The labs we sell to run rotary evaporators and small jacketed vessels, and many still cool them with tap water running to waste. I want a benchtop recirculating chiller for them: a small bath of water or water-glycol that it cools and pumps round their apparatus. It never has to heat. It needs at least 3.5 litres in the bath. In a 30 °C room it should take away 350 W at 20 °C and still 100 W at -15 °C. Some vessels are closed and some open, so it must push with at least 0.25 bar and also draw liquid back with 0.15 bar.

Bench space is tight: at most 250 mm wide, 550 high and 550 deep, hose fittings included. Keep it under 32 kg empty; two people must be able to carry it full. The hose connections are the usual M16 x 1 male thread with a 60 degree cone seat, tightened to 5 N m, and customers use DN 8 and DN 12 hose. Mains is 230 V through an IEC C14 inlet, and we need a nine-pin serial socket and micro-B USB. It gets splashed, drips with condensation and is wiped with 70% ethanol, so make it IP21. People fill it from a jug at the top. Emptying it and cleaning out dust must work from the front, without tools.

We'd make about 2,000 a year, as a mid-priced machine. We're a sheet-metal and refrigeration shop. Our people braze the refrigerant joints by hand with a torch, so they have to reach them, and any special tooling must pay back at that volume.

# The design

**What the numbers ask**

The hard cooling point is -15 °C in a 30 °C room, 45 K apart. Thermoelectric modules have no refrigerant to braze, but with some 20 K lost in the heat exchangers they would face 65 K. A single-stage module pumps almost nothing there. It has to be a compressor circuit. With a compressor of 250 W input and 350 W from the bath, about 600 W must leave as warm air.

The carrying load is half of 28 kg plus 4 kg of liquid: 16 kg x 9.81 = 157 N at each end. Hands jerk, and IEC 61010-1 wants handles on laboratory equipment to bear four times the weight: 4 x 157 = 628 N. Each grip must bear 630 N.

**A stack, because neither row fits**

The insulated bath is 177 mm wide and the compressor shell 150. Side by side they make 327 mm, against 250 allowed. One behind the other, bath (257), shell (190) and condenser with fan (104) make 551 mm before the 67 mm of hose fittings.

So the warm machinery stands below and the bath above it. A stainless deck parts them at 226 mm height. The frame is 1.5 mm folded sheet: galvanised steel below, where it is dry, and stainless around the bath.

**Shedding 600 W**

Air enters at the front through a filter mat, crosses the condenser, passes the compressor and leaves at the rear. The condenser has eight copper hairpins in 74 aluminium fins of 44 x 192 mm. That gives 74 x 2 x (44 x 192 - 16 x 50) mm², or 1.13 m² of fin. I estimate 20 W/K, still to be tested. Then 600 / 20 = 30 K above the room puts condensing at 60 °C, about 17 bar for R134a. The pressure switch trips at 21 bar. At that pressure the 8 x 0.8 mm hairpins see 2.1 x 8 / 1.6 = 10.5 MPa.

The compressor's speed is variable, so it can follow the load without a heater working against it. For expansion I choose a capillary over an electronic valve: no driver and no moving part. It suits one working point best and the others less well.

**A bath that stays cold and dry outside**

A tank folded from sheet would need four upright seams of 140 mm, over a kilometre of watertight weld a year. I draw it in one piece from 0.8 mm stainless steel, 150 x 230 x 140 mm with 35 mm corners. The floor is dished toward the drain. The plan area of 33,450 mm² times 131 mm to the overflow's mouth gives 4.4 L, less about 0.3 L for coil, pump and rounded floor.

Polyurethane foam, about 11 mm thick at the sides and more below, surrounds it. At 45 K the leak through sides and floor is roughly 0.131 m² x 0.025 / 0.0114 x 45 = 13 W. The cover under its 8 mm pad, the cold pipes and the pump with its 30 W motor add to that; the compressor's capacity at -15 °C has to be worked out for all of them on top of the 100 W. Four acetal posts carry the tank, so no steel bridges the foam there. Their upper ends also stop the cover where the 3 mm gasket is squeezed to 2 mm.

**One motor that pushes and pulls**

A pump with a sealed shaft beside the bath would have its seal below the liquid, above the machinery. I hang the pump from the tank cover instead, with the motor on top and the shaft entering above the liquid. A vented acetal lantern with a lip seal keeps vapour out of the motor.

Two equal impellers share the shaft. The lower one, in a spiral casing, feeds the outlet. The upper one draws on the inlet port and throws into the bath, which also stirs it. At 50 mm and 3,200 rpm the tip runs at 8.4 m/s, and half of density times speed squared is 0.35 bar.

The lower impeller reaches 143 mm below the motor's face, so the plate between the two pump chambers carries a guide bearing. Casing and impellers are PEEK, which takes up little water and runs wet against stainless steel.

**Water above, mains beside it**

The deck doubles as a drip tray. A 15 mm collar keeps water from running down the refrigerant lines, and a tube leads it out below. Folding leaves a 3 mm relief open in each corner, over the room that holds the 230 V compressor, so a bit of 3 mm square bar is welded into each. A rubber plug closes the opening through which pincers reach the drain's clamp. A folded splash wall closes off one rear corner for the power supply and inlet, and the mains goes down through a gland. The cold ports sit in a glass-filled PBT block, so they don't chill the rear plate. Its hexagonal pockets take the 5 N m.

**What people touch**

Hood, side panels and lid are 1 mm brushed stainless steel. The bezel and rear cap are PC-ABS mouldings with a carrying notch each. At 630 N the bezel's four screws take 158 N apiece across. The hand lifts 20 mm in front of them, so the lower two, 30 mm under the upper, also see 630 x 20 / 30 / 2 = 210 N of pull.

The front grille tips open against two magnets. Behind it are the filter mat, which lifts out, and a drain screw that opens in 3.5 turns. The spout points aside from the hand. A polypropylene funnel under the lid takes the jug. Two pairs of hose barbs come with it, for DN 12 and DN 8.

**Making 2,000 a year**

- Frame, panels and cover are lasered and folded. That needs one thickness per piece and holes clear of the bends, but no dedicated tool.
- Bezel, grilles, cap, lid grip, funnel, port block, pump casing and impellers are injection moulded, since louvres, bosses and spirals would take many cuts each. Housing walls are 3 mm, with draft.
- The tank needs a drawing tool. Its holes are pierced after drawing. The foam jacket needs a mould.
- Ports, barbs and valve parts are turned, pipes are bent, and plain foils and flat foam are die-cut. The key foil is embossed and then routed.
- Compressor, fan, pump motor, sensors, power supply and inlet are bought.

**Building around the torch**

1. Condenser, compressor and hot-gas line go on the open base.
2. Coil, overflow and drain are welded into the bare tank and the suction line is brazed on. Only then does the foam jacket follow.
3. The pump is built on the cover and the bath set into the deck. The drain's clamp is closed from below and the plug pressed in after it. Then bath and deck go onto the base.
4. Suction loop and capillary close the circuit. It is leak-tested, evacuated and charged.
5. Rubber and foam near the joints follow, then the power supply. Its terminals are tightened before the splash wall covers them.
6. Fan, bezel, rear plate and wiring come next, and the outer panels last.

**Check against the brief**

- Size: met; 220 wide, 477.5 high, 491 deep over the barbs, against 250, 550 and 550.
- Mass: met; 28 kg empty, against 32.
- Bath: met; about 4.1 L to the overflow, where 3.5 are needed.
- 350 W at 20 °C and 100 W at -15 °C: to be tested, on a hot day and with a dusty filter.
- 0.25 bar pressure and 0.15 bar suction: to be tested, also with cold glycol, which is thicker.
- Connections: met for M16 x 1 with its 60 degree cone, both hoses, C14 and serial. The USB socket stands 6 mm high on a board 8 mm behind the rear plate's face, so its mouth lies 2 mm inside. The opening of 13 x 9 mm is there to let the plug's grip follow; the plug's reach is to be tested. The 5 N m puts about 16 MPa of tension in the port's neck; the plastic pocket is to be tested.
- Carrying full at 630 N an end: missed. Both mouldings are laid out for 160 N, the bare carrying load. Heavier ribs may not be enough; what has to be worked out is how steel behind each notch can hand the load to the frame. At 20 mm or more from the deck's wall, 630 N puts at least 12.6 N m into 1.5 mm sheet, and the rear wall has no tie at its top. The model that follows has no such steel; it can't be released until both grips bear 630 N in a test.
- IP21: to be tested. Grille slots are 8.2 mm and the vents behind them 8 mm, too narrow for a finger. With the 230 V compressor underneath, the deck is closed at its bend reliefs and below the drain clamp. The cable grommet in its floor stays open round the wires, behind a rim of only 2 mm, so the test must also show that the tray's drain keeps the water below that.
- Ethanol: steel is safe; the mouldings are to be tested for cracks at their screws.
- Filling from a jug, and emptying and dust cleaning from the front without tools: met, as far as the filter mat catches the dust.
- Hand brazing: to be tested; the closing joints lie open to the side or rear until the panels go on.
- Mid price and payback of the tools: not costed. PEEK and the drawn tank are the first places to look.

I accept three more weak spots. The coil is brazed into the circuit, so the tank can't come out without opening it. The pump's guide bearing needs liquid, so the controller must stop the pump when the float comes down on its lower stop, with about 17 mm still above the bearing; the model has the sensor and its wiring, but not yet that function. The power supply can only be reached by removing the splash wall.

design.py (build123d, millimetres) builds the pieces and their assembly, and ends with product, the parts list, where each made piece names the folder of its shop programs. Its other words: bodies: what moves as one, the first standing still; joins: how the copies of a body hold; joints: a tree, each at 0 in the pose drawn; stops: copies that meet at the end of a range; loops: pins that close a linkage; followers: pushed along until they touch; springs: their two ends; order: each copy with the way it comes from, and how far; show: about six seconds of the product at work; along: threaded on before the wire is fixed; beside: lies by the product; in_place: wound, tied or threaded where it sits; yearly: how many are made in a year; spec: the ratings, loads, sizes and flows of such a product; harnesses: wires and cables with their ends, holds and runs, cut to length; fills: oil, gas, sand, potting or vacuum in a vessel, not drawn. Part 1 of 4:

FILE: design.py
import math
from itertools import pairwise

from build123d import *


# Housing
WIDTH, DEPTH, HEIGHT = 220, 450, 475
SKIN, SHEET, WALL = 1, 1.5, 3  # outer panels, frame, mouldings
END, CORNER, GAP = 25, 6, 0.2  # depth of grilles and cap, radius of the long edges, play at seams
SKIRT_Z, LOWER_Z, UPPER_Z = 9, 285, 309
WAIST_X, WAIST_Y = 95, 36
HALF, MIDDLE = WIDTH / 2, DEPTH / 2
RETURN_X = WAIST_X + 0.3  # inner edge of the side panels' turned-in flanges
LID_W, LID_L, LID_Y, LID_GAP, LID_RIM = 166, 135, 177.5, 0.75, 8
GRIP_W, GRIP_L, GRIP_Y, GRIP_RIM, GRIP_DEPTH, POCKET_W, POCKET_L = 92, 37, 167, 2.5, 14, 82, 26
FINGER_X, BARB_X = 26, 37

# Grilles
GRILLE_Y, GRILLE_DRAFT, GRILLE_NOTCH = END - 1, 3, (72, 58, 14)  # notch: half widths and height
SLOTS, SLOT_Z, SLOT_PITCH, SLOT_MOUTH, SLOT_DEPTH, SLOT_ROOT = 13, 225.5, 13.7, 8.2, 13, (1, 3.5)
PIVOT_Y, PIVOT_Z, PIN_D, PIN_PLAY, KNUCKLE_XS, KNUCKLE_TOP = 9, 15, 4, 0.15, (98.5, 101.5, 105.9), 21
RIVET_SHANK, KEEPER_X, KEEPER_Y = 3, 102, PIVOT_Y + 3.6
MAGNET_X, MAGNET_Z, MAGNET_D, MAGNET_H = 64, 262, 8, 3
FILTER_W, FILTER_H, FILTER_T, FILTER_Y, FILTER_Z, FILTER_TAB_X = 146, 176, 10, END + 0.7, 138, -35

# Bezel; places on it are measured on its face, from the middle of the lower edge
TILT, BEZEL_Z, BEZEL_DEPTH, DRAFT, GRIP_NOTCH = 10, 307, 29, 1, (72, 61, 12)
FACE = Plane((0, 0, BEZEL_Z), (1, 0, 0), (0, -math.cos(math.radians(TILT)), math.sin(math.radians(TILT))))
FOIL, RECESS, WINDOW_T = 0.28, 0.6, 1
RECESS_OUTLINE = [(-97.5, 141.5), (-97.5, 54.5), (-60, 54.5), (-60, 37), (97.5, 37), (97.5, 141.5)]
KEY_FOIL, LEVEL_FOIL, NAME_STRIP = ((19, 98), (153, 82)), ((-80, 98), (30, 82)), ((19, 47), (153, 15))  # middle and size
WINDOW, READOUT, LEVEL_BAR = ((19, 105), (123, 30)), ((19, 105), (120, 27)), ((-80, 105), (4, 30))
KEY, KEY_RISE = 10.5, 0.5
KEY_HOLE, KEY_GAP, KEY_TRAVEL, SWITCH_H = 13, 0.05, 0.25, 9.5
KEYS = [(x, 129.5) for x in (-48, 66, 85.5)] + [(x + 15 * k, 80) for x in (-19.5, 36) for k in range(3)]
DIGITS, DIGIT_PITCH, LOCK_LAMP, STATUS_LAMP = [(-6.5, 107), (53, 107)], 8, (76.5, 134.5), (-29.5, 110.5)
PCB, LOCK_LAMP_HOLE, LIGHT_PIPE_L = 1.6, 3.1, 8
DISPLAY_BOARD = ((3, 105), (180, 66))
DISPLAY_SCREWS = [(-66, 132), (20, 132), (87, 116), (-36, 78), (23, 78), (82, 78)]
DISPLAY_N = KEY_RISE - RECESS - KEY_GAP - SWITCH_H  # the board's top, behind the face
BOSS_X, BOSS_ZS, BOSS_PILOT = WAIST_X + 4.3, (332, 362), 3.6  # outside the deck's walls, in reach once the hood is off
RIB_XS, RIB_T, RIB_Y = (-BOSS_X, -45, -15, 15, 45, BOSS_X), 1.4, 30
BEZEL_SCREWS = [(x, z) for x in (-BOSS_X, BOSS_X) for z in BOSS_ZS]

# Frame
CLEAR, PILOT, SMALL_CLEAR, SMALL_PILOT, BOSS_DEPTH = 4.5, 3.3, 3.2, 2.3, 7  # holes for tapping screws 4.2 and 2.9
BASE_Z, BASE_TOP, WALL_Y, WALL_TOP = 10, 32, END + 1, 280
DECK_Z, DECK_TOP, DECK_BACK_TOP = 226, 372, 335
WALL_X, BASE_X, PLATE_Y = WAIST_X + SHEET, WAIST_X + 2 * SHEET, DEPTH - WALL_Y
FLOOR_Z = DECK_Z + SHEET
BASE_SCREWS, DECK_SCREWS = [(42, 25), (60, 25)], [(50, 242), (50, 270)]  # y from the end, z
PLATE_SCREWS = [(394, 345), (394, 363)]
PANEL_SCREW_X, PANEL_SCREW_YS, HOOK_YS, HOOK_SLIDE = 89, (-140, 0, 140), (-70, 70), 6
HOOD_RETURN_X, HOOD_TAB, HOOD_SCREW_Z = 99, 7.5, 322
HOOD_SCREWS = [(side * (HOOD_RETURN_X + HOOD_TAB / 2), HOOD_SCREW_Z) for side in (-1, 1)]
HOOD_STUDS = [(y, UPPER_Z + SKIN + 2.8) for y in range(60, 400, 105)]  # the hood's feet slide under them
TIE_FLANGE_X, TIE_FLANGE_Y, TIE_FLANGE_Z = 70, WAIST_Y + SHEET + 0.05, 322
CORNER_SCREWS = [(-80, 355), (80, 355)]
FEET = [(x, y) for x in (-68, 68) for y in (48, DEPTH - 48)]
VENT_Z, VENT_GRID = 135, (11, 53, 13, 3)

# The deck as drip tray, and the dry corner for the mains
COLLAR_AT, COLLAR, COLLAR_H = (-74, 353), (25, 40, 3), 15
TRAY_DRAIN_AT, TRAY_DRAIN_Z, TRAY_DRAIN = (-75, 383), 6, (10, 1)  # diameter and wall
GLAND_AT, GROMMET_AT, GROMMET, OVERFLOW_GROMMET = (45, 385), (-64, 398), (12, 16), (14, 18)  # grommets: bore and hole
SPLASH_X, SPLASH_Y, SPLASH_FLANGE, SPLASH_GROMMET, PLATE_TOP = 34, 325.5, 18, (398, 350), HEIGHT - 5
SPLASH_SIDE_SCREWS, SPLASH_BACK_SCREWS = [(SPLASH_Y + 10, z) for z in (345, 363)], [(SPLASH_X - 10, z) for z in (245, 270)]

# Rear face
REAR_Z, WELL, WELL_OPENING = 400, (180, 124), (156, 116, 24)
CAP_SCREWS = [(x, REAR_Z + z) for x in (-82, 82) for z in (-54, 54)]
OUTLET_X, PORT_Z = -18, 430  # the inlet lies opposite
BLOCK_FLANGE, BLOCK_CUP, BLOCK_H, BLOCK_POCKET = (74, 54), (72, 34), 16, 4
BLOCK_SCREWS = [(x, z) for x in (-22, 22) for z in (-22, 22)]  # from the middle between the ports
INLET_AT, EARTH_AT = (58, 412), (58, 368)
CONTROL_BOARD, STANDOFF_H = ((-61, REAR_Z), (58, 96)), 8
CONTROL_SCREWS = [(x, y) for x in (-25, 25) for y in (-44, 44)]  # on the board, as are the sockets
DSUB_AT, DSUB_PITCH, USB_AT, JACK_THREAD = (0, 24), 25, (0, -14), (2.84, 0.635)  # 4-40 UNC
JACK_POSTS = [(DSUB_AT[0] + side * DSUB_PITCH / 2, DSUB_AT[1]) for side in (-1, 1)]
SUPPLY_X, SUPPLY_Y, SUPPLY_Z = 84.5, 369, 290
SUPPLY_HOLES, SUPPLY_THREAD = (-26, 29), 5  # two M3 in the supply's floor, 55 apart
SUPPLY_SCREWS = [(SUPPLY_Y, SUPPLY_Z + z) for z in SUPPLY_HOLES]
BRACKET_SCREWS = [(SUPPLY_X - 12.5, SUPPLY_Y + y) for y in (-28, 28)]

# Bath
TANK_W, TANK_L, TANK_H, TANK_R, TANK_T, TANK_Y = 150, 230, 140, 35, 0.8, 190
FLANGE, COVER_Z, COVER_RIM, GASKET_T, GASKET_ROOM, SEAL_T, SEAL_ROOM = (182, 256, 8), 402, 9, 3, 2, 2, 1.6
TANK_Z, COVER_TOP = COVER_Z - GASKET_ROOM, COVER_Z + SHEET
POSTS = [(x, y) for x in (-82, 82) for y in (-119, 119)]  # from the tank's middle
COVER = [size + 2 * (1 + SHEET) for size in FLANGE[:2]]
JACKET_T, JACKET_TOP, PAD_T, PAD_NOTCH, WRAP_T, SUCTION_WRAP_T = 12.5, TANK_Z - 2, 8, 56, 4, 5
JACKET_BACK, SLOT_DRAFT = TANK_Y + TANK_L / 2 + JACKET_T + 1, 3
FUNNEL_Y, FUNNEL_THREAD, FUNNEL_WALL, FUNNEL_GAP, FUNNEL_LEGS = 150, 40, 3, 0.8, [(-70, 232), (70, 232)]
LEVEL_AT, PROBE_AT, FLOAT_Z, FLOAT_STOPS = (-27, 102), (27, 102), 368, (288, 396)
DRAIN_Y, DRAIN_Z, SPOUT_Z = 131, 241, 6
OVERFLOW_D, OVERFLOW_Y, OVERFLOW_Z, OVERFLOW_MOUTH = 14, 277, 356, 391  # it spills from 4.1 L, 11 under the cover

# Pump
PUMP_Y, PUMP_Z, PUMP_WALL = 220, 268, 2
IMPELLER_D, IMPELLER_H, CHAMBER_D, EYE_D, SHAFT_D, SEAT_D, SEAT_FLAT = 50, 9, 54, 24, 12, 8, 3
VOLUTE_H, PLENUM_H, RUN_GAP, SOCKET_H, PASSAGE_W = 13, 10, 1, 8, 13
SPIRAL = ((1.5, 27.5), (-2.5, 31.5))  # centre and radius of its two half turns
CASING, COLUMNS, PIPE_Y, PIPE_D = (76, 82, 6), [(-30, -30), (30, -30), (0, 38)], 36, 12
CASING_HOLE, PEGS, PEG_D, GUIDE_D, GUIDE_H = 5, [(-31, 30), (31, 30)], 3, 15, 5
DIVIDER_Z = PUMP_Z + VOLUTE_H
PLENUM_Z = DIVIDER_Z + PUMP_WALL
IMPELLER_ZS = (PUMP_Z + PUMP_WALL + RUN_GAP, PLENUM_Z + PLENUM_H + RUN_GAP)
MOTOR_Z, MOTOR_PITCH, MOTOR_PILOT, MOTOR_SHAFT_L = COVER_TOP + 11, 31, 22, 20
COLUMN_Z, SHAFT_TOP, SET_SCREW_Z = PLENUM_Z + PUMP_WALL, MOTOR_Z - 2.5, MOTOR_Z - 6.5
LANTERN_D, LANTERN_H, LANTERN_GASKET_T, SPIGOT_D, VENT_D, LIP_SEAL_DEPTH, LIP_SEAL_H = 54, 10.6, 0.5, 28, 5, 16.5, 7
MOTOR_SCREWS = [(a * MOTOR_PITCH / 2, PUMP_Y + b * MOTOR_PITCH / 2) for a in (-1, 1) for b in (-1, 1)]

# Refrigeration
CORE_Y, CORE_Z, CORE_X, CORE_H, CORE_BACK, CORE_SEAL = 52, 128, 74, 192, 91, (50, 3)
FINS, FIN_T, FIN_PITCH, FIN_W = 74, 0.15, 2, 44
TUBE_D, TUBE_PITCH, STAGGER, TUBE_END, LINE_D, SOCKET = 8, 24, 60, 86, 6.35, 8
ROW_PITCH = TUBE_PITCH * math.sin(math.radians(STAGGER))
TUBES = [(CORE_Y + (k % 2 - 0.5) * ROW_PITCH, CORE_Z + (k - 7.5) * TUBE_PITCH / 2) for k in range(16)]  # two staggered rows, from the bottom
CORE_SCREWS = [(x, CORE_Z + z) for x in (-84, 84) for z in (-70, 70)]
FAN_PITCH, FAN_BORE, FAN_FLANGE = 105, 115.6, 5
FAN_SCREWS = [(a * FAN_PITCH / 2, CORE_Z + b * FAN_PITCH / 2) for a in (-1, 1) for b in (-1, 1)]
COMPRESSOR_Y, BUFFER_H = 245, 20
MOUNTS = [(x, y) for x in (-72, 72) for y in (-76, 76)]
COMPRESSOR_Z = BASE_Z + SHEET + BUFFER_H
LINE_X, STUB_X, DISCHARGE_Y, DISCHARGE_Z, CHARGING_Y = 102, TUBE_END - SOCKET, 200, 160, 260
TEE_Y, TEE_STOP, TEE_TILT, SWITCH_L = 112, 6, 15, 52
LOOP_X, LOOP_YS, LOOP_Z, LOOP_ENDS = -94, (345, 170), 66, (188, 140)
COLLAR_D, FIN_STACK = TUBE_D - 0.04, (FINS - 1) * FIN_PITCH + FIN_T
HAIRPIN, RETURN_BEND = (TUBE_END + STUB_X, TUBE_D, 0.8), (SOCKET + 2, LINE_D, 0.7)  # leg, diameter, wall
CLIP_Y, CLIP_AXIS, CLIP_BAND, CLIP_LEG, CLIP_SCREW = 144, 5.3, 0.7, 1.5, 11.5
DRIER_X, DRIER_Y, DRIER_Z, DRIER_L = WALL_X - CLIP_AXIS, 162, 75, 100
LEG_X, LEG_Z, LEG_END, RISER_Y = 18, 385, 364, 390
WALL_PIPES = [(-LEG_X, LEG_Z, TUBE_D), (0, OVERFLOW_Z, OVERFLOW_D), (LEG_X, LEG_Z, TUBE_D)]  # x, z and diameter in the tank's rear wall
COIL_X, COIL_FRONT, COIL_BACK, COIL_Z, COIL_PITCH, COIL_TURNS = 58, 168, 272, 271, 11, 5
COIL_CORNERS = [(COIL_X, COIL_FRONT), (-COIL_X, COIL_FRONT), (-COIL_X, COIL_BACK), (COIL_X, COIL_BACK)]
COIL_TOP = COIL_Z + (COIL_TURNS + 0.75) * COIL_PITCH
COMB_W, COMB_T, COMB_Z = 24, 2.5, TANK_Z - TANK_H + 0.2
CAPILLARY_CORNERS = [(345, DRIER_Z), (345, DRIER_Z + 40), (305, DRIER_Z + 40), (305, DRIER_Z)]

# Bent tubes: corners of the centre line, diameter, wall, bend radius
EVAPORATOR = ([(-LEG_X, LEG_END, LEG_Z), (-LEG_X, COIL_BACK + 12, LEG_Z), (-LEG_X, COIL_BACK + 12, COIL_Z), (COIL_X, COIL_BACK + 12, COIL_Z),
               *[(*COIL_CORNERS[k % 4], COIL_Z + (k + 1) * COIL_PITCH / 4) for k in range(4 * COIL_TURNS + 3)],
               (LEG_X, COIL_BACK, COIL_TOP), (LEG_X, COIL_BACK, LEG_Z), (LEG_X, LEG_END, LEG_Z)], TUBE_D, 0.8, 18)
CONDENSER_INLET = ([(STUB_X, *TUBES[-1]), (LINE_X, *TUBES[-1]), (LINE_X, TEE_Y - TEE_STOP, TUBES[-1][1])], LINE_D, 0.7, 13)
DISCHARGE = ([(LINE_X, TEE_Y + TEE_STOP, TUBES[-1][1]), (LINE_X, 150, TUBES[-1][1]), (LINE_X, 150, 110),
              (LINE_X, DISCHARGE_Y, 110), (LINE_X, DISCHARGE_Y, DISCHARGE_Z), (STUB_X, DISCHARGE_Y, DISCHARGE_Z)], LINE_D, 0.7, 13)
LIQUID = ([(STUB_X, *TUBES[0]), (LINE_X, *TUBES[0]), (LINE_X, 95, TUBES[0][1]), (DRIER_X, 128, DRIER_Z),
           (DRIER_X, DRIER_Y + SOCKET, DRIER_Z)], LINE_D, 0.7, 13)
CAPILLARY = ([(DRIER_X, DRIER_Y + DRIER_L - SOCKET, DRIER_Z), *[(DRIER_X - 0.75 * k, *CAPILLARY_CORNERS[k % 4]) for k in range(17)],
              (DRIER_X - 12, 345, 208), *[(COLLAR_AT[0], COLLAR_AT[1] + 11, z) for z in (195, 262)],
              (LEG_X, RISER_Y, 262), (LEG_X, RISER_Y, LEG_Z), (LEG_X, LEG_END - 2, LEG_Z)], 2, 0.55, 17)
SUCTION = ([*[(-LEG_X, y, z) for y, z in ((LEG_END - SOCKET, LEG_Z), (RISER_Y, LEG_Z), (RISER_Y, 305))],
            *[(COLLAR_AT[0], LOOP_YS[0], z) for z in (272, LOOP_ENDS[0] - SOCKET)]], 9.52, 0.7, 19)
SUCTION_LOOP = ([*[(COLLAR_AT[0], LOOP_YS[0], z) for z in (LOOP_ENDS[0], 160)], *[(LOOP_X, y, LOOP_Z) for y in LOOP_YS],
                 (LOOP_X, LOOP_YS[1], LOOP_ENDS[1])], TUBE_D, 0.7, 19)  # it takes up the compressor's shaking
SUCTION_STUB = ([(x, LOOP_YS[1], z) for x, z in ((-30, DISCHARGE_Z), (LOOP_X, DISCHARGE_Z), (LOOP_X, LOOP_ENDS[1] - SOCKET))], TUBE_D + 2.1, 1, 16)
OVERFLOW = ([(0, OVERFLOW_Y, OVERFLOW_MOUTH), (0, OVERFLOW_Y, OVERFLOW_Z), (0, DEPTH + 20, OVERFLOW_Z)], OVERFLOW_D, 1, 21)  # for hose DN 12
PUMP_PIPE = ([(0, PUMP_Y + PIPE_Y, PLENUM_Z + PLENUM_H + 1), (0, PUMP_Y + PIPE_Y, PORT_Z), (0, 333, PORT_Z)], PIPE_D, 1, 24)
DRAIN_ELBOW = ([(0, DRAIN_Y, TANK_Z - TANK_H), (0, DRAIN_Y, DRAIN_Z), (0, 100, DRAIN_Z)], 10, 1, 15)
DRAIN_SPOUT = ([(6, WAIST_Y - SPOUT_Z, DRAIN_Z), (22, WAIST_Y - SPOUT_Z, DRAIN_Z), (35, WAIST_Y - SPOUT_Z - 13, DRAIN_Z)], 8, 0.8, 12)  # for hose DN 8

# Turned outlines as (diameter, z)
PORT_H, PORT_BORE, PORT_AF, PORT_MOUTH = 17, 9, 19, 13  # M16 x 1 pump connection with a 60 degree seat
CONE = 0.5 / math.tan(math.radians(30))
PORT_NOSE = [(14.6, PORT_H), (16, PORT_H - 0.7), (16, 7), (14.4, 7), (14.4, 5), (PORT_AF, 5), (22, 4.1)]
PORT_TAIL = [(11.6, -42), (13.6, -38), (12, -38), (12, -9), (14.8, -9), (16, -8.3), (16, -1.5), (14.4, -1.5), (14.4, 0), (PORT_AF, 0), (22, 0.9)]
BARB_NOSE = [(10.5, PORT_H - (PORT_MOUTH - 10.5) * CONE), (14.8, PORT_H + (14.8 - PORT_MOUTH) * CONE), (14.8, 20.5)]
BARB_TAIL = [(12, 20.5), *[p for z in (33, 39, 45) for p in ((11.8 if z > 33 else 12, z), (13.5, z))], (11.8, 51)]  # for hose DN 12
SMALL_BARB_TAIL, SMALL_BARB_BORE = [BARB_TAIL[0], (12, 25), (8, 25), *[(d - 4, z) for d, z in BARB_TAIL[1:]]], 5.5  # for hose DN 8
NIPPLE = [(0, 0), (0, 8), (1.6, 8), (-0.4, 12)]  # hose nipple on a tube's end: what it adds to the tube's diameter
NUT_FROM, NUT_SEAT, NUT_TO, NUT_HOLE = 9, 20.5, 23, 13.7
NUT_CHAMFERS = [(PORT_AF, NUT_FROM), (22, NUT_FROM + 0.9), (22, NUT_TO - 0.9), (PORT_AF, NUT_TO)]
VALVE_H, VALVE_AF, VALVE_SEAT, VALVE_THREAD, VALVE_BORES = 26, 19, 1.5, 8, (6, 11)
VALVE_NOSE, VALVE_LEAD_IN = [(22, VALVE_H - 0.9), (VALVE_AF, VALVE_H)], [(13, 16.5), (12, 16.5), (VALVE_BORES[1], 15.6)]
VALVE_TAIL = [(9.6, -22), (11.6, -18), (10, -18), (10, -7), (12.6, -7), (14, -6.3), (14, -1.5), (12.4, -1.5), (12.4, 0), (VALVE_AF, 0), (22, 0.9)]
PLUG_THREAD, PLUG_NECK_Z, PLUG_LIFT, STOP_PIN_D, STOP_PIN_L = (19.8, VALVE_H - 2), 13.8, 3.5, 2, 16
STOP_PIN_AT = (4.4, PLUG_NECK_Z + PLUG_LIFT + STOP_PIN_D / 2)  # beside the screw's neck, so that the screw can't come out
DRAIN_SCREW = [(5.2, 0), (5.8, 0.3), (5.8, 1.1), (5, 1.1), (5, 3.1), (9, 3.1), (9, 8.5), (10.7, 9), (10.7, 10.5), (8.6, 10.5), (8.6, 12.5), (10.7, 12.5),
               (10.7, PLUG_NECK_Z), (6.4, PLUG_NECK_Z), (6.4, PLUG_THREAD[0]), (12.8, PLUG_THREAD[0]), (14, 20.4), (14, PLUG_THREAD[1]),
               (12.4, PLUG_THREAD[1]), (12.4, VALVE_H), (23, VALVE_H), (24, 26.5), (24, 32), (23, 32.5)]
SEAT_L = IMPELLER_ZS[1] + IMPELLER_H - IMPELLER_ZS[0]
SHAFT_L = SHAFT_TOP - IMPELLER_ZS[0]
SHAFT_END = [(4.6, -6.5), (6, -5.8), (6, 2), (7.95, 2), (7.95, SEAT_L), (SHAFT_D - 1, SEAT_L), (SHAFT_D, SEAT_L + 1)]
POST_L, COLUMN_L, SLEEVE_L = COVER_Z - FLOOR_Z, COVER_Z - COLUMN_Z, SEAT_L - 2 * IMPELLER_H
TAP_DEPTH, DRILL_DEPTH = 10, 14
POST_D, COLUMN_D, SLEEVE_D, SLEEVE_BORE = 12, 8, SHAFT_D - 0.1, SEAT_D + 0.1
MOTOR_BORE = (5, SHAFT_TOP - MOTOR_Z + MOTOR_SHAFT_L)  # the motor's shaft stands on its floor, which sets the impellers' gaps
LANTERN = [(SPIGOT_D, -LIP_SEAL_DEPTH - 1.5), (SPIGOT_D, -LANTERN_H), (LANTERN_D, -LANTERN_H), (LANTERN_D, 0)]
POST_SPIGOT = [(POST_D, POST_L - GASKET_ROOM - TANK_T), (8, POST_L - GASKET_ROOM - TANK_T), (8, POST_L)]  # sets the gasket's squeeze
REDUCER, REDUCER_BORES = [(11, 0), (11, SOCKET + 2), (6, 2 * SOCKET)], (TUBE_D + 0.1, 2.1)

# Bought units
SHELL, SHELL_H, FOOT_T, INVERTER = (150, 190, 70), 166, 2.5, (110, 400, 145)  # inverter: width, back and top
FAN_SIDE, FAN_DEPTH, FAN_HUB, GUARD_WIRE = 120, 38, 54, 1.6
FAN_Y = CORE_BACK + SHEET + FAN_DEPTH
MOTOR_SIDE, MOTOR_H, FLOAT_H, SENSOR_TOP, PROBE_Z = 42, 41, 24, 10, 275
SUPPLY_SIZE, TERMINAL_PITCH, TERMINAL_X, TERMINAL_H = (99, 82, 30), 9.5, 41, 17
TERMINALS = [(k - 3.5) * TERMINAL_PITCH for k in range(5)]  # L, N, earth, minus, plus
INLET_TABS, INLET_DEPTH, ROCKER_Y = {"L": (7, -15.5), "N": (-7, -15.5), "PE": (0, -11.5)}, 24, 14
PORT_HOSE, DRAIN_HOSE, HOSE_WALL, CLAMP_W = (12, 325, 415), (10, 44, 103), 2.5, 7  # bore, from and to along y
PORT_CLAMPS, DRAIN_CLAMPS = (334, 409), (49, 98)
CLAMP_HOLE_Y, CLAMP_HOLE, CLAMP_LIP = DRAIN_CLAMPS[0] + 3, (28, 18, 3), 1.5  # opening in the deck, and the thickness of its plug's lips
BOARD_Y = PLATE_Y - STANDOFF_H

# The inlet's two-pole switch: in each pole a sprung plunger goes over centre on a see-saw contact blade
ROCKER_Z, ROCKER_TILT, ROCKER_W, ROCKER_HEEL, ROCKER_POCKET, TRUNNION = 2, 9, 12.6, (8.2, -3), (19.2, 13), (1.6, 1.2)
POLE_YS, POLE_W, CHAMBER, CHAMBER_Z, FULCRUM_DROP, FULCRUM_R, CONTACT_X = (-3.8, 3.8), 4, (15.8, 4.4), -14, 14, 0.4, 6.8
BLADE_L, BLADE_T, BLADE_TILT, CRADLE_W, CRADLE_H = 12.6, 0.5, 15, 6, 6
PLUNGER_D, PLUNGER_L, TOGGLE_WIRE, TOGGLE_FREE, TOGGLE_FITTED = 2.4, 7.5, 0.3, 6.5, 5
FULCRUM_Z, SLANT, LEAN = ROCKER_Z - FULCRUM_DROP, math.radians(BLADE_TILT), math.radians(ROCKER_TILT + BLADE_TILT)
CONTACT_Z = FULCRUM_Z + (CRADLE_H - BLADE_T - FULCRUM_R - CONTACT_X * math.sin(SLANT)) / math.cos(SLANT)
STEM_L = FULCRUM_DROP * math.sin(SLANT) / math.sin(LEAN)
NOSE_DROP = (FULCRUM_DROP * math.cos(SLANT) - FULCRUM_R - BLADE_T - PLUNGER_D / 2) / math.cos(LEAN)
PLUNGER_Z = PLUNGER_L - PLUNGER_D / 2 - NOSE_DROP  # its back, from the rocker's pivot

# Wiring
TIE_MOUNT, TIE_H, RING_T, M4_NUT_H, WASHER_T = 12.5, 3.6, 0.8, 3.2, 0.9
EARTH_RING_YS = [PLATE_Y - SHEET - WASHER_T - k * (RING_T + M4_NUT_H) for k in (0, 1)]  # the incoming earth lies first, under a nut of its own
WASHER_YS = (PLATE_Y - SHEET, EARTH_RING_YS[1] - RING_T)
EARTH_NUT_YS = (EARTH_RING_YS[0] - RING_T, WASHER_YS[1] - WASHER_T)

ON = (Align.CENTER, Align.CENTER, Align.MIN)
UNDER = (Align.CENTER, Align.CENTER, Align.MAX)
UP, DOWN, LEFT, RIGHT, FRONT, BACK = (0, 0, 1), (0, 0, -1), (-1, 0, 0), (1, 0, 0), (0, -1, 0), (0, 1, 0)
TURNED = Pos(0, DEPTH) * Rot(Z=180)  # the same piece at the other end or side


def at(x, y, z, way=UP):
    return Plane((x, y, z), z_dir=way).location


def front(y):
    """The plane at y as seen from the front; it faces the viewer."""
    return Plane.XZ.offset(-y)


def folded(plane, corners, length, t=SHEET, radii=None):
    """Sheet folded at right angles along its outside corners, anticlockwise, with outside radii of 2 t unless given."""
    outer, radii = [Vector(c) for c in corners], radii or [2 * t] * (len(corners) - 2)
    ways = [(b - a).normalized() for a, b in pairwise(outer)]
    with BuildPart() as sheet:
        with BuildSketch(plane):
            with BuildLine():
                ends = []
                for depth in (0, t):
                    shifts = [Vector(UP).cross(way) * depth for way in ways]
                    starts = [p + way * r + shift for p, way, r, shift in zip(outer, ways, [0, *radii], shifts)]
                    stops = [p - way * r + shift for p, way, r, shift in zip(outer[1:], ways, [*radii, 0], shifts)]
                    for start, stop in zip(starts, stops):
                        Line(start, stop)
                    for stop, start, r in zip(stops, starts[1:], radii):
                        RadiusArc(stop, start, depth - r)
                    ends.append((starts[0], stops[-1]))
                for end in zip(*ends):
                    Line(*end)
            make_face()
        extrude(amount=length)
    return sheet.part


def pierce(plane, points, d, depth=SHEET):
    """Holes from the plane inward."""
    with BuildPart() as drills:
        with Locations(plane), Locations(*points):
            Cylinder(d / 2, depth, align=UNDER)
    add(drills.part, mode=Mode.SUBTRACT)


def block(x0, x1, y0, y1, z0, z1):
    return Solid.make_box(x1 - x0, y1 - y0, z1 - z0, Plane((x0, y0, z0)))


def turned(outline, flats=0):
    """A piece turned to its outline, from hexagon bar if it has flats."""
    with BuildPart() as piece:
        with BuildSketch(Plane.XZ):
            Polygon(*[(d / 2, z) for d, z in outline], align=None)
        revolve(axis=Axis.Z)
        if flats:
            with BuildSketch():
                RegularPolygon(flats / 2, 6, major_radius=False)
            extrude(amount=100, both=True, mode=Mode.INTERSECT)
    return piece.part


def ring(bore, d, height, z=0, flats=0):
    return turned([(bore, z), (d, z), (d, z + height), (bore, z + height)], flats)


def bent_tube(corners, d, wall, radius):
    with BuildPart() as tube:
        with BuildLine():
            FilletPolyline(*corners, radius=radius)
        with BuildSketch(Plane(corners[0], z_dir=Vector(corners[1]) - Vector(corners[0]))):
            Circle(d / 2)
            Circle(d / 2 - wall, mode=Mode.SUBTRACT)
        sweep()
    return tube.part


def u_tube(length, d, wall):
    """A hairpin with its legs from the bend at x = 0 to x = length."""
    r = TUBE_PITCH / 2
    with BuildPart() as tube:
        with BuildLine(Plane.XZ):
            Line((length, -r), (0, -r))
            ThreePointArc((0, -r), (-r, 0), (0, r))
            Line((0, r), (length, r))
        with BuildSketch(Plane((length, 0, -r), z_dir=LEFT)):
            Circle(d / 2)
            Circle(d / 2 - wall, mode=Mode.SUBTRACT)
        sweep()
    return tube.part


def flat(size, t, radius):
    with BuildPart() as piece:
        with BuildSketch():
            RectangleRounded(*size, radius)
        extrude(amount=t)
    return piece.part


# Frame and panels
def make_base():
    with BuildPart() as base:
        add(folded(front(PLATE_Y), [(-BASE_X, BASE_TOP), (-BASE_X, BASE_Z), (BASE_X, BASE_Z), (BASE_X, BASE_TOP)], PLATE_Y - WALL_Y))
        with BuildSketch(Plane.YZ.offset(WALL_X), Plane.YZ.offset(-BASE_X)):  # arms for the grilles' pivot pins
            with Locations((PIVOT_Y, PIVOT_Z), (DEPTH - PIVOT_Y, PIVOT_Z)):
                Circle(5)
            for way, y in ((1, 0), (-1, DEPTH)):
                arm = [(PIVOT_Y, PIVOT_Z - 5), (WALL_Y - 4, PIVOT_Z), (WALL_Y, PIVOT_Z), (WALL_Y, BASE_TOP - 2), (PIVOT_Y, PIVOT_Z + 5)]
                Polygon(*[(y + way * a, z) for a, z in arm[::way]], align=None)
        extrude(amount=SHEET)
        add(block(WALL_X, BASE_X, CLIP_Y - 12, CLIP_Y + 12, BASE_TOP, DRIER_Z + 6))  # for the liquid line's clip
        sides, floor = Plane.YZ.offset(BASE_X), Plane.XY.offset(BASE_Z + SHEET)
        pierce(sides, [(PIVOT_Y, PIVOT_Z), (DEPTH - PIVOT_Y, PIVOT_Z)], RIVET_SHANK, WIDTH)
        pierce(sides, BASE_SCREWS + [(DEPTH - y, z) for y, z in BASE_SCREWS], CLEAR, WIDTH)
        pierce(sides, [(CLIP_Y, DRIER_Z - CLIP_SCREW)], PILOT)
        pierce(floor, FEET + [(x, COMPRESSOR_Y + y) for x, y in MOUNTS], 6.6)
        pierce(floor, [(x, MIDDLE + y) for x in (-PANEL_SCREW_X, PANEL_SCREW_X) for y in PANEL_SCREW_YS], PILOT)
        pierce(floor, [TRAY_DRAIN_AT], TRAY_DRAIN[0] + 2)
    return base.part


def make_end_wall():
    low, reach = BASE_Z + 3.5, 68
    with BuildPart() as wall:
        add(folded(Plane.XY.offset(low), [(-WALL_X, reach), (-WALL_X, WALL_Y), (WALL_X, WALL_Y), (WALL_X, reach)], WALL_TOP - low))
        add(block(-HALF, HALF, WALL_Y + 12, reach, BASE_TOP + 1, DECK_Z + 6), mode=Mode.SUBTRACT)  # the condenser's bends pass here
        with BuildSketch(front(WALL_Y)):
            with Locations((0, VENT_Z)), GridLocations(*VENT_GRID):
                SlotOverall(48, 8, rotation=90)
            with Locations((0, WALL_TOP)):
                RectangleRounded(96, 2 * (WALL_TOP - DECK_Z - 1), 5)  # for the drain valve
        extrude(amount=-SHEET, mode=Mode.SUBTRACT)
        pierce(front(WALL_Y - SHEET), CORE_SCREWS, CLEAR, 2 * SHEET)
        pierce(Plane.YZ.offset(WALL_X), BASE_SCREWS, PILOT, WIDTH)
        pierce(Plane.YZ.offset(WALL_X), DECK_SCREWS, CLEAR, WIDTH)
    return wall.part


def make_deck():
    back, edge, bend = DEPTH - WAIST_Y, WAIST_X - SHEET - 0.5, 2 * SHEET
    with BuildPart() as deck:
        add(folded(front(back - bend), [(-WAIST_X, DECK_TOP), (-WAIST_X, DECK_Z), (WAIST_X, DECK_Z), (WAIST_X, DECK_TOP)], back - WAIST_Y - 2 * bend))
        add(folded(Plane.YZ.offset(bend - WAIST_X), [(WAIST_Y, DECK_TOP), (WAIST_Y, DECK_Z), (back, DECK_Z), (back, DECK_BACK_TOP)], 2 * (WAIST_X - bend)))
        for x in (-WAIST_X, WAIST_X - SHEET):  # the walls close the corners above the bend reliefs
            add(block(x, x + SHEET, WAIST_Y, back, DECK_Z + 6, DECK_TOP))
        for y, top in ((WAIST_Y, DECK_TOP), (back - SHEET, DECK_BACK_TOP)):
            add(block(-edge, edge, y, y + SHEET, DECK_Z + 6, top))
        for side in (1, -1):  # flanges that tie the front wall to the sides
            add(block(-1.5, 1.5, WAIST_Y, TIE_FLANGE_Y + bend, TIE_FLANGE_Z - 2, DECK_TOP).moved(Pos(side * WAIST_X, 0)), mode=Mode.SUBTRACT)
            corners = [(side * TIE_FLANGE_X, TIE_FLANGE_Y), (side * WAIST_X, TIE_FLANGE_Y), (side * WAIST_X, TIE_FLANGE_Y + 2 * bend)]
            add(folded(Plane.XY.offset(TIE_FLANGE_Z), corners[::side], DECK_TOP - TIE_FLANGE_Z))
        add(block(4.5 - HALF, HALF - 4.5, WAIST_Y, WAIST_Y + SHEET, TIE_FLANGE_Z, DECK_TOP))  # ears for the bezel
        with BuildSketch(Plane.XY.offset(DECK_Z)):
            with Locations(COLLAR_AT):  # for the refrigerant lines
                RectangleRounded(*COLLAR)
            offset(amount=-SHEET)
            with Locations((0, CLAMP_HOLE_Y)):  # for the pincers that close the drain's clamp
                RectangleRounded(*CLAMP_HOLE)
        extrude(amount=SHEET, mode=Mode.SUBTRACT)
        for way in (1, -1):  # slots for the side panels' hooks
            with Locations(*[(way * WAIST_X, MIDDLE + way * (y - HOOK_SLIDE / 2), LOWER_Z - SKIN / 2) for y in HOOK_YS]):
                Box(4 * SHEET, 12.6 + HOOK_SLIDE, SHEET, mode=Mode.SUBTRACT)
        floor = Plane.XY.offset(FLOOR_Z)
        pierce(floor, [(x, TANK_Y + y) for x, y in POSTS] + BRACKET_SCREWS, CLEAR)
        for place, d in ((GROMMET_AT, GROMMET[1]), (GLAND_AT, 12.2), (TRAY_DRAIN_AT, TRAY_DRAIN[0] + 0.1)):
            pierce(floor, [place], d)
        pierce(front(WAIST_Y - SHEET), [(0, DRAIN_Z)], 14.2, bend)
        pierce(front(WAIST_Y), BEZEL_SCREWS + CORNER_SCREWS, CLEAR)
        pierce(front(TIE_FLANGE_Y), CORNER_SCREWS, PILOT)
        pierce(front(back - SHEET), SPLASH_BACK_SCREWS, CLEAR)
        pierce(Plane.YZ.offset(WAIST_X), SPLASH_SIDE_SCREWS, CLEAR)
        pierce(Plane.YZ.offset(WAIST_X), DECK_SCREWS + [(DEPTH - y, z) for y, z in DECK_SCREWS] + PLATE_SCREWS, PILOT, WIDTH)
    return deck.part


def make_deck_collar():
    with BuildPart() as collar:
        with BuildSketch():
            RectangleRounded(*COLLAR)
            offset(amount=-SHEET, mode=Mode.SUBTRACT)
        extrude(amount=COLLAR_H)
    return collar.part


def make_tray_drain():
    d, wall = TRAY_DRAIN
    return ring(d - 2 * wall, d, FLOOR_Z - TRAY_DRAIN_Z)


def make_corner_bar():
    """Square bar that fills a bend relief of the deck, up to where the walls meet."""
    return Box(2 * SHEET, 2 * SHEET, 6, align=ON)


def make_splash_wall():
    """It shuts the supply, the inlet and their wires off from the bath and its hoses."""
    side, back, floor = WAIST_X - SHEET, DEPTH - WAIST_Y - SHEET, Plane.XY.offset(FLOOR_Z)
    with BuildPart() as wall:
        add(folded(floor, [(SPLASH_X, PLATE_Y - 2), (SPLASH_X, SPLASH_Y), (side, SPLASH_Y), (side, SPLASH_Y + SPLASH_FLANGE)], PLATE_TOP - FLOOR_Z))
        add(block(0, side, back - 2 * SHEET, PLATE_Y, FLOOR_Z, DECK_BACK_TOP + 1), mode=Mode.SUBTRACT)
        add(folded(floor, [(SPLASH_X + SHEET, back - SPLASH_FLANGE), (SPLASH_X + SHEET, back), (SPLASH_X - SPLASH_FLANGE, back)], DECK_BACK_TOP - 2 - FLOOR_Z))
        for x, y in ((side - 5, SPLASH_Y), (0, back - 5)):  # clear of the deck's bends
            add(block(x, side, y, back, FLOOR_Z, FLOOR_Z + 2), mode=Mode.SUBTRACT)
        pierce(Plane.YZ.offset(side), SPLASH_SIDE_SCREWS, PILOT)
        pierce(front(back - SHEET), SPLASH_BACK_SCREWS, PILOT)
        pierce(Plane.YZ.offset(SPLASH_X + SHEET), [SPLASH_GROMMET], GROMMET[1])
    return wall.part


def dsub_outline(grow=0):
    """The shell of a nine-way D-sub socket, DIN 41652."""
    with BuildSketch() as outline:
        Trapezoid(17.1, 7.9, 80, rotation=180)
        fillet(vertices(), 2.5)
        if grow:
            offset(amount=grow)
    return outline.sketch


def make_rear_plate():
    low, top, (bx, bz) = DECK_BACK_TOP + 1, PLATE_TOP, CONTROL_BOARD[0]
    with BuildPart() as plate:
        add(folded(Plane.XY.offset(low), [(WALL_X, 385), (WALL_X, PLATE_Y), (-WALL_X, PLATE_Y), (-WALL_X, 385)], top - low))
        add(block(-WAIST_X + SHEET, WAIST_X - SHEET, PLATE_Y - SHEET, PLATE_Y, low - 4, low))
        add(block(-HALF + 3, HALF - 3, PLATE_Y - SHEET, PLATE_Y, UPPER_Z + 4, low - 4))  # ears for the hood
        inside = front(PLATE_Y - SHEET)
        with BuildSketch(inside):
            with Locations(INLET_AT):
                RectangleRounded(27.5, 47.5, 1)  # IEC 60320 C14 inlet
            with Locations((bx + DSUB_AT[0], bz + DSUB_AT[1])):
                add(dsub_outline(1.3))
            with Locations((0, PORT_Z)):  # no cold metal touches the plate
                SlotOverall(*[size - 2 * WALL for size in BLOCK_CUP])
            with Locations((bx + USB_AT[0], bz + USB_AT[1])):
                RectangleRounded(13, 9, 2)  # USB micro-B plug
        extrude(amount=-SHEET, mode=Mode.SUBTRACT)
        pierce(inside, [(0, OVERFLOW_Z)], OVERFLOW_GROMMET[1])
        pierce(inside, [(bx + x, bz + z) for x, z in JACK_POSTS], 3.1)
        pierce(inside, [(bx + x, bz + z) for x, z in CONTROL_SCREWS], 4.2)
        pierce(inside, [EARTH_AT], 4)
        pierce(inside, CAP_SCREWS + [(x, PORT_Z + z) for x, z in BLOCK_SCREWS], PILOT)
        pierce(inside, HOOD_SCREWS, SMALL_PILOT)
        pierce(Plane.YZ.offset(WALL_X), PLATE_SCREWS, CLEAR, WIDTH)
    return plate.part


def make_supply_bracket():
    with BuildPart() as bracket:
        add(folded(front(SUPPLY_Y + 41), [(SUPPLY_X - 23.5, FLOOR_Z), (SUPPLY_X + SHEET, FLOOR_Z), (SUPPLY_X + SHEET, SUPPLY_Z + 46)], 82))
        pierce(Plane.XY.offset(FLOOR_Z + SHEET), BRACKET_SCREWS, PILOT)
        pierce(Plane.YZ.offset(SUPPLY_X + SHEET), SUPPLY_SCREWS, 3.4)
    return bracket.part


def make_hood():
    back = DEPTH - END
    corners = [(HOOD_RETURN_X, UPPER_Z), (HALF, UPPER_Z), (HALF, HEIGHT), (-HALF, HEIGHT), (-HALF, UPPER_Z), (-HOOD_RETURN_X, UPPER_Z)]
    with BuildPart() as hood:
        add(folded(front(back), corners, back, SKIN, [2, CORNER, CORNER, 2]))
        split(bisect_by=FACE.offset(-BEZEL_DEPTH - GAP), keep=Keep.BOTTOM)
        add(block(-HALF, HALF, back - 3, back, UPPER_Z, UPPER_Z + 2 * SKIN), mode=Mode.SUBTRACT)
        for x, z in HOOD_SCREWS:  # tabs for the two screws
            add(folded(Plane.YZ.offset(x - HOOD_TAB / 2), [(back - 4, UPPER_Z), (back, UPPER_Z), (back, z + 5)], HOOD_TAB, SKIN))
        with BuildSketch(Plane.XY.offset(HEIGHT)):
            with Locations((0, LID_Y)):
                RectangleRounded(LID_W, LID_L, 1)
        extrude(amount=-SKIN, mode=Mode.SUBTRACT)
        pierce(front(back - SKIN), HOOD_SCREWS, SMALL_CLEAR, SKIN)
    return hood.part


def make_side_panel():
    with BuildPart() as panel:
        add(folded(front(DEPTH - END), [(PANEL_SCREW_X - 7, SKIRT_Z), (HALF, SKIRT_Z), (HALF, LOWER_Z), (RETURN_X, LOWER_Z)], DEPTH - 2 * END, SKIN, [2, CORNER]))
        inside = WAIST_X - SHEET - 0.3
        with BuildSketch(Plane.XY.offset(LOWER_Z)):  # hooks that slide behind the deck's wall
            with Locations(*[(0, MIDDLE + y) for y in HOOK_YS]):
                Polygon((RETURN_X, -3), (RETURN_X, 6), (inside, 6), (inside, 11), (inside - 3.5, 11), (inside - 3.5, -3), align=None)
        extrude(amount=-SKIN)
        pierce(Plane.XY.offset(BASE_Z), [(PANEL_SCREW_X, MIDDLE + y) for y in PANEL_SCREW_YS], CLEAR, SKIN)
    return panel.part


def rimmed(x, y, rim, t):
    """A plate of these half sizes, with its four edges folded down."""
    with BuildPart() as plate:
        add(folded(front(y - 2 * t), [(x, -rim), (x, 0), (-x, 0), (-x, -rim)], 2 * (y - 2 * t), t))
        add(folded(Plane.YZ.offset(2 * t - x), [(y, -rim), (y, 0), (-y, 0), (-y, -rim)], 2 * (x - 2 * t), t))
    return plate.part


def make_lid():
    with BuildPart() as lid:
        add(rimmed(LID_W / 2 - LID_GAP, LID_L / 2 - LID_GAP, LID_RIM, SKIN))
        with BuildSketch():
            with Locations((0, GRIP_Y - LID_Y)):
                RectangleRounded(POCKET_W + 4.2, POCKET_L + 4.2, 2)
        extrude(amount=-SKIN, mode=Mode.SUBTRACT)
    return lid.part


# Mouldings of the housing
def end_outline(low, top, notch, foot_radius):
    """The outline of a bezel, grille or cap, with the notch in its lower edge."""
    wide, narrow, high = notch
    with BuildSketch() as outline:
        with BuildLine():
            Polyline((-HALF, top), (-HALF, low), (-wide, low), (-narrow, low + high), (narrow, low + high), (wide, low), (HALF, low), (HALF, top), close=True)
        make_face()
        fillet([v for v in vertices() if v.Y == top], CORNER)
        fillet([v for v in vertices() if abs(v.X) == HALF and v.Y == low], foot_radius)
        fillet([v for v in vertices() if abs(v.X) in (wide, narrow)], 5)
    return outline.sketch


def drafted(outline, y, depth, inset=0, draft=DRAFT):
    """The outline, less the inset, drawn from y toward the front."""
    with BuildPart() as body:
        with BuildSketch(front(y)):
            add(outline)
            if inset:
                offset(amount=-inset, kind=Kind.INTERSECTION)
        extrude(amount=depth, taper=draft)
    return body.part


def grille_outside():
    with BuildPart() as body:
        add(drafted(end_outline(SKIRT_Z, LOWER_Z, GRILLE_NOTCH, 1.5), GRILLE_Y, GRILLE_Y, draft=GRILLE_DRAFT))
        fillet(body.faces().sort_by(Axis.Y)[0].edges(), 1)
        with BuildSketch(Plane.YZ):
            with Locations(*[(0, SLOT_Z - k * SLOT_PITCH) for k in range(SLOTS)]):
                Polygon((0, 0), (0, -SLOT_MOUTH), (SLOT_DEPTH, -SLOT_ROOT[1]), (SLOT_DEPTH, -SLOT_ROOT[0]), align=None)
        extrude(amount=HALF, both=True, mode=Mode.SUBTRACT)
    return body.part


def moulded_grille():
    inside, reach = front(WALL), GRILLE_Y - WALL
    with BuildPart() as room:
        add(drafted(end_outline(SKIRT_Z, LOWER_Z, GRILLE_NOTCH, 1.5), GRILLE_Y, reach, WALL, GRILLE_DRAFT))
        with BuildSketch(front(GRILLE_Y)):  # the foot is open at the pivots
            with Locations((-WAIST_X, SKIRT_Z), (WAIST_X, SKIRT_Z)):
                Rectangle(21, 12)
        extrude(amount=reach, taper=DRAFT)
        for high, deep in ((14, 14.5), (2.8, reach)):  # knuckles, each with a rib that takes side loads at the arm's root
            with BuildSketch(inside):
                with Locations(*[(side * (KNUCKLE_XS[0] + 7), KNUCKLE_TOP - high / 2) for side in (-1, 1)]):
                    Rectangle(14, high)
            extrude(amount=-deep, taper=0.5, mode=Mode.SUBTRACT)
        with BuildSketch(Plane.YZ):  # louvres
            with Locations(*[(0, SLOT_Z - k * SLOT_PITCH) for k in range(SLOTS)]):
                Polygon((0, -SLOT_MOUTH), (0, -SLOT_MOUTH - 2.7), (SLOT_DEPTH, -SLOT_ROOT[1] - 2.7), (SLOT_DEPTH, -SLOT_ROOT[1]), align=None)
        extrude(amount=HALF, both=True, mode=Mode.SUBTRACT)
    with BuildPart() as frame:  # round the filter mat, up to the end wall
        with BuildSketch(inside):
            with Locations((0, FILTER_Z)):
                Rectangle(FILTER_W + 3, FILTER_H + 3)
        extrude(amount=WALL - FILTER_Y, taper=0.5)
        with BuildSketch(front(FILTER_Y)):
            with Locations((0, FILTER_Z)):
                Rectangle(FILTER_W, FILTER_H)
        extrude(amount=FILTER_Y - WALL, taper=0.5, mode=Mode.SUBTRACT)
        with BuildSketch(front(FILTER_Y)):  # notch for a finger
            with Locations((FILTER_TAB_X, FILTER_Z + FILTER_H / 2)):
                Rectangle(30, 10)
        extrude(amount=FILTER_T, taper=DRAFT, mode=Mode.SUBTRACT)
    with BuildPart() as grille:
        add(grille_outside())
        add(room.part - frame.part, mode=Mode.SUBTRACT)
        add(frame.part & block(-HALF, HALF, GRILLE_Y, FILTER_Y, SKIRT_Z, LOWER_Z))
        with BuildSketch(front(GRILLE_Y)):  # tongue under the waist
            with Locations((0, LOWER_Z - WALL / 2)):
                Rectangle(2 * WAIST_X - 2, WALL)
        extrude(amount=GRILLE_Y - WAIST_Y + 0.5, taper=DRAFT)
        r = PIN_D / 2 + PIN_PLAY
        with BuildSketch(Plane.YZ.offset(BASE_X), Plane.YZ.offset(-KNUCKLE_XS[1])):  # forks
            with Locations((PIVOT_Y, PIVOT_Z)):
                Circle(r)
                Polygon((0, r), (0, -r), (reach, -r - 0.3), (reach, r + 0.3), align=None)
        extrude(amount=KNUCKLE_XS[1] - BASE_X, mode=Mode.SUBTRACT)
        with BuildSketch(front(GRILLE_Y)):
            with Locations(*[(side * sum(KNUCKLE_XS[1:]) / 2, PIVOT_Z) for side in (-1, 1)]):
                Rectangle(KNUCKLE_XS[2] - KNUCKLE_XS[1] + 0.5, 2 * r + 0.5)
        extrude(amount=reach, taper=0.55, mode=Mode.SUBTRACT)
        with BuildSketch(Plane.YZ.offset(WAIST_X), Plane.YZ.offset(-HALF)):  # the heel swings clear of the side panels
            Polygon((GRILLE_Y - 1.2, SKIRT_Z), (GRILLE_Y, SKIRT_Z), (GRILLE_Y, PIVOT_Z - 2), align=None)
        extrude(amount=HALF - WAIST_X, mode=Mode.SUBTRACT)
        seat = WALL_Y - MAGNET_H
        with Locations(*[at(x, 0, MAGNET_Z, BACK) for x in (-MAGNET_X, MAGNET_X)]):
            add(turned([(6, WALL), (11.6, WALL), (11, WALL_Y - 0.3), (MAGNET_D + 0.1, WALL_Y - 0.3), (MAGNET_D + 0.1, seat), (6.6, seat)]))
    return grille.part


def keeper_places():
    """A screw from below closes each fork behind its pin."""
    z = SKIRT_Z + (GRILLE_Y - KEEPER_Y) * math.tan(math.radians(GRILLE_DRAFT))
    return [Pos(x, KEEPER_Y, z) * Rot(X=180 - GRILLE_DRAFT) for x in (-KEEPER_X, KEEPER_X)]


def make_grille():
    with BuildPart() as grille:
        add(moulded_grille())
        with Locations(*keeper_places()):
            Cylinder(SMALL_PILOT / 2, 2 * (KNUCKLE_TOP - SKIRT_Z), mode=Mode.SUBTRACT)
    return grille.part


def lip(y, low):
    """The rim that goes inside the hood, from y toward the front."""
    with BuildPart() as rim:
        with BuildSketch(front(y)):
            with Locations((0, HEIGHT - 100)):
                RectangleRounded(WIDTH - 2 * (SKIN + GAP), 200 - 2 * (SKIN + GAP), CORNER - SKIN - GAP)
        extrude(amount=y)
        split(bisect_by=Plane.XY.offset(low))
    return rim.part


def face_cut(plane_offset, depth, shapes):
    """Openings (middle, size, corner radius) in the bezel's face, drawn along the mould's pull."""
    with BuildPart() as cut:
        with BuildSketch(FACE.offset(plane_offset)):
            for middle, size, radius in shapes:
                with Locations(middle):
                    RectangleRounded(*size, radius)
        extrude(amount=depth, dir=BACK)
    return cut.part

def bezel_outside():
    with BuildPart() as body:
        add(drafted(end_outline(BEZEL_Z - 1, HEIGHT, GRIP_NOTCH, CORNER), 60, 61))
        split(bisect_by=FACE, keep=Keep.BOTTOM)
        fillet(body.faces().sort_by(Axis(FACE.origin, FACE.z_dir))[-1].edges(), 1.5)
        split(bisect_by=FACE.offset(-BEZEL_DEPTH))
        with BuildSketch(FACE):
            Polygon(*RECESS_OUTLINE, align=None)
            fillet(vertices(), 4)
        extrude(amount=RECESS / math.cos(math.radians(TILT)), dir=BACK, mode=Mode.SUBTRACT)
        add(face_cut(0, (RECESS - FOIL + WINDOW_T) / math.cos(math.radians(TILT)), [(WINDOW[0], [s + 0.8 for s in WINDOW[1]], 0.5)]), mode=Mode.SUBTRACT)
    return body.part


def moulded_bezel():
    with BuildPart() as room:
        add(drafted(end_outline(BEZEL_Z - 1.1, HEIGHT + 0.1, GRIP_NOTCH, CORNER), 66, 66, WALL))
        split(bisect_by=FACE.offset(-WALL), keep=Keep.BOTTOM)
        with BuildPart(mode=Mode.SUBTRACT):  # bosses for the display board
            for p in DISPLAY_SCREWS:
                with Locations(at(*FACE.offset(DISPLAY_N + 2).from_local_coords(p), BACK)):
                    Cone(3.3, 3, 16)
            split(bisect_by=FACE.offset(DISPLAY_N))
        ribs = [((0, z), (WIDTH, RIB_T)) for z in BOSS_ZS] + [((x, (BEZEL_Z + BOSS_ZS[1]) / 2), (RIB_T, BOSS_ZS[1] - BEZEL_Z)) for x in RIB_XS]
        for middle, size in ribs:  # they tie the carrying grip and the screw bosses to the face and sides
            with BuildSketch(front(RIB_Y)):
                with Locations(middle):
                    Rectangle(*size)
            extrude(amount=RIB_Y, taper=-0.5, mode=Mode.SUBTRACT)
    with BuildPart() as bezel:
        add(lip(66, UPPER_Z + 16))
        split(bisect_by=FACE.offset(-BEZEL_DEPTH - 3))
        split(bisect_by=FACE.offset(-BEZEL_DEPTH), keep=Keep.BOTTOM)
        add(bezel_outside())
        add(room.part, mode=Mode.SUBTRACT)
        for x, z in BEZEL_SCREWS:
            root = (z - BEZEL_Z) * math.tan(math.radians(TILT)) + 2.2
            with Locations(at(x, 0, z, BACK)):
                add(turned([(0, root), (9, root), (8.4, WAIST_Y), (0, WAIST_Y)]))
                add(turned([(0, root), (BOSS_PILOT - 0.5, root), (BOSS_PILOT, WAIST_Y), (0, WAIST_Y)]), mode=Mode.SUBTRACT)
        add(face_cut(0, 4, [(*READOUT, 1), (LEVEL_BAR[0], (4.1, 31.4), 0.5), (LOCK_LAMP, (3.1, 3.9), 1.5), *[(p, (KEY_HOLE, KEY_HOLE), 1) for p in KEYS]]), mode=Mode.SUBTRACT)
    return bezel.part


def make_bezel():
    with BuildPart() as bezel:
        add(moulded_bezel())
        with Locations(FACE.offset(DISPLAY_N)), Locations(*DISPLAY_SCREWS):
            Cylinder(SMALL_PILOT / 2, BOSS_DEPTH, align=ON, mode=Mode.SUBTRACT)
    return bezel.part


def cap_outside():
    """Drawn facing the front, like the grille, and turned round in the assembly."""
    with BuildPart() as body:
        add(drafted(end_outline(UPPER_Z, HEIGHT, GRIP_NOTCH, 3.5), END - GAP, END - GAP))
        fillet(body.faces().sort_by(Axis.Y)[0].edges(), 1.5)
        with BuildSketch(front(0)):
            with Locations((0, REAR_Z)):
                RectangleRounded(*WELL, CORNER)
        extrude(amount=2.5 - WALL_Y, taper=2, mode=Mode.SUBTRACT)
    return body.part


def make_rear_cap():
    with BuildPart() as cap:
        add(lip(END + 2.8, DECK_BACK_TOP))
        split(bisect_by=front(END - GAP), keep=Keep.BOTTOM)
        add(cap_outside())
        add(drafted(end_outline(UPPER_Z, HEIGHT, GRIP_NOTCH, 3.5), END + 2.8, END + 2.8 - WALL, WALL), mode=Mode.SUBTRACT)
        with BuildPart():  # the well round the connections
            with BuildSketch(front(WALL)):
                with Locations((0, REAR_Z)):
                    RectangleRounded(WELL[0] + 5, WELL[1] + 5, CORNER + 2.5)
            extrude(amount=WALL - WALL_Y, taper=2)
            with BuildSketch(front(0)):
                with Locations((0, REAR_Z)):
                    RectangleRounded(*WELL, CORNER)
            extrude(amount=2.5 - WALL_Y, taper=2, mode=Mode.SUBTRACT)
            with BuildSketch(front(WALL_Y)):
                with Locations((0, REAR_Z)):
                    RectangleRounded(*WELL_OPENING)
                with Locations(*CAP_SCREWS):
                    Circle(CLEAR / 2)
            extrude(amount=2.5, mode=Mode.SUBTRACT)
    return cap.part


def grip_pocket():
    with BuildPart() as pocket:
        with BuildSketch(Plane.XY.offset(GRIP_RIM)):
            RectangleRounded(POCKET_W, POCKET_L, 1.5)
        extrude(amount=2 - GRIP_DEPTH - GRIP_RIM, taper=2)
    return pocket.part
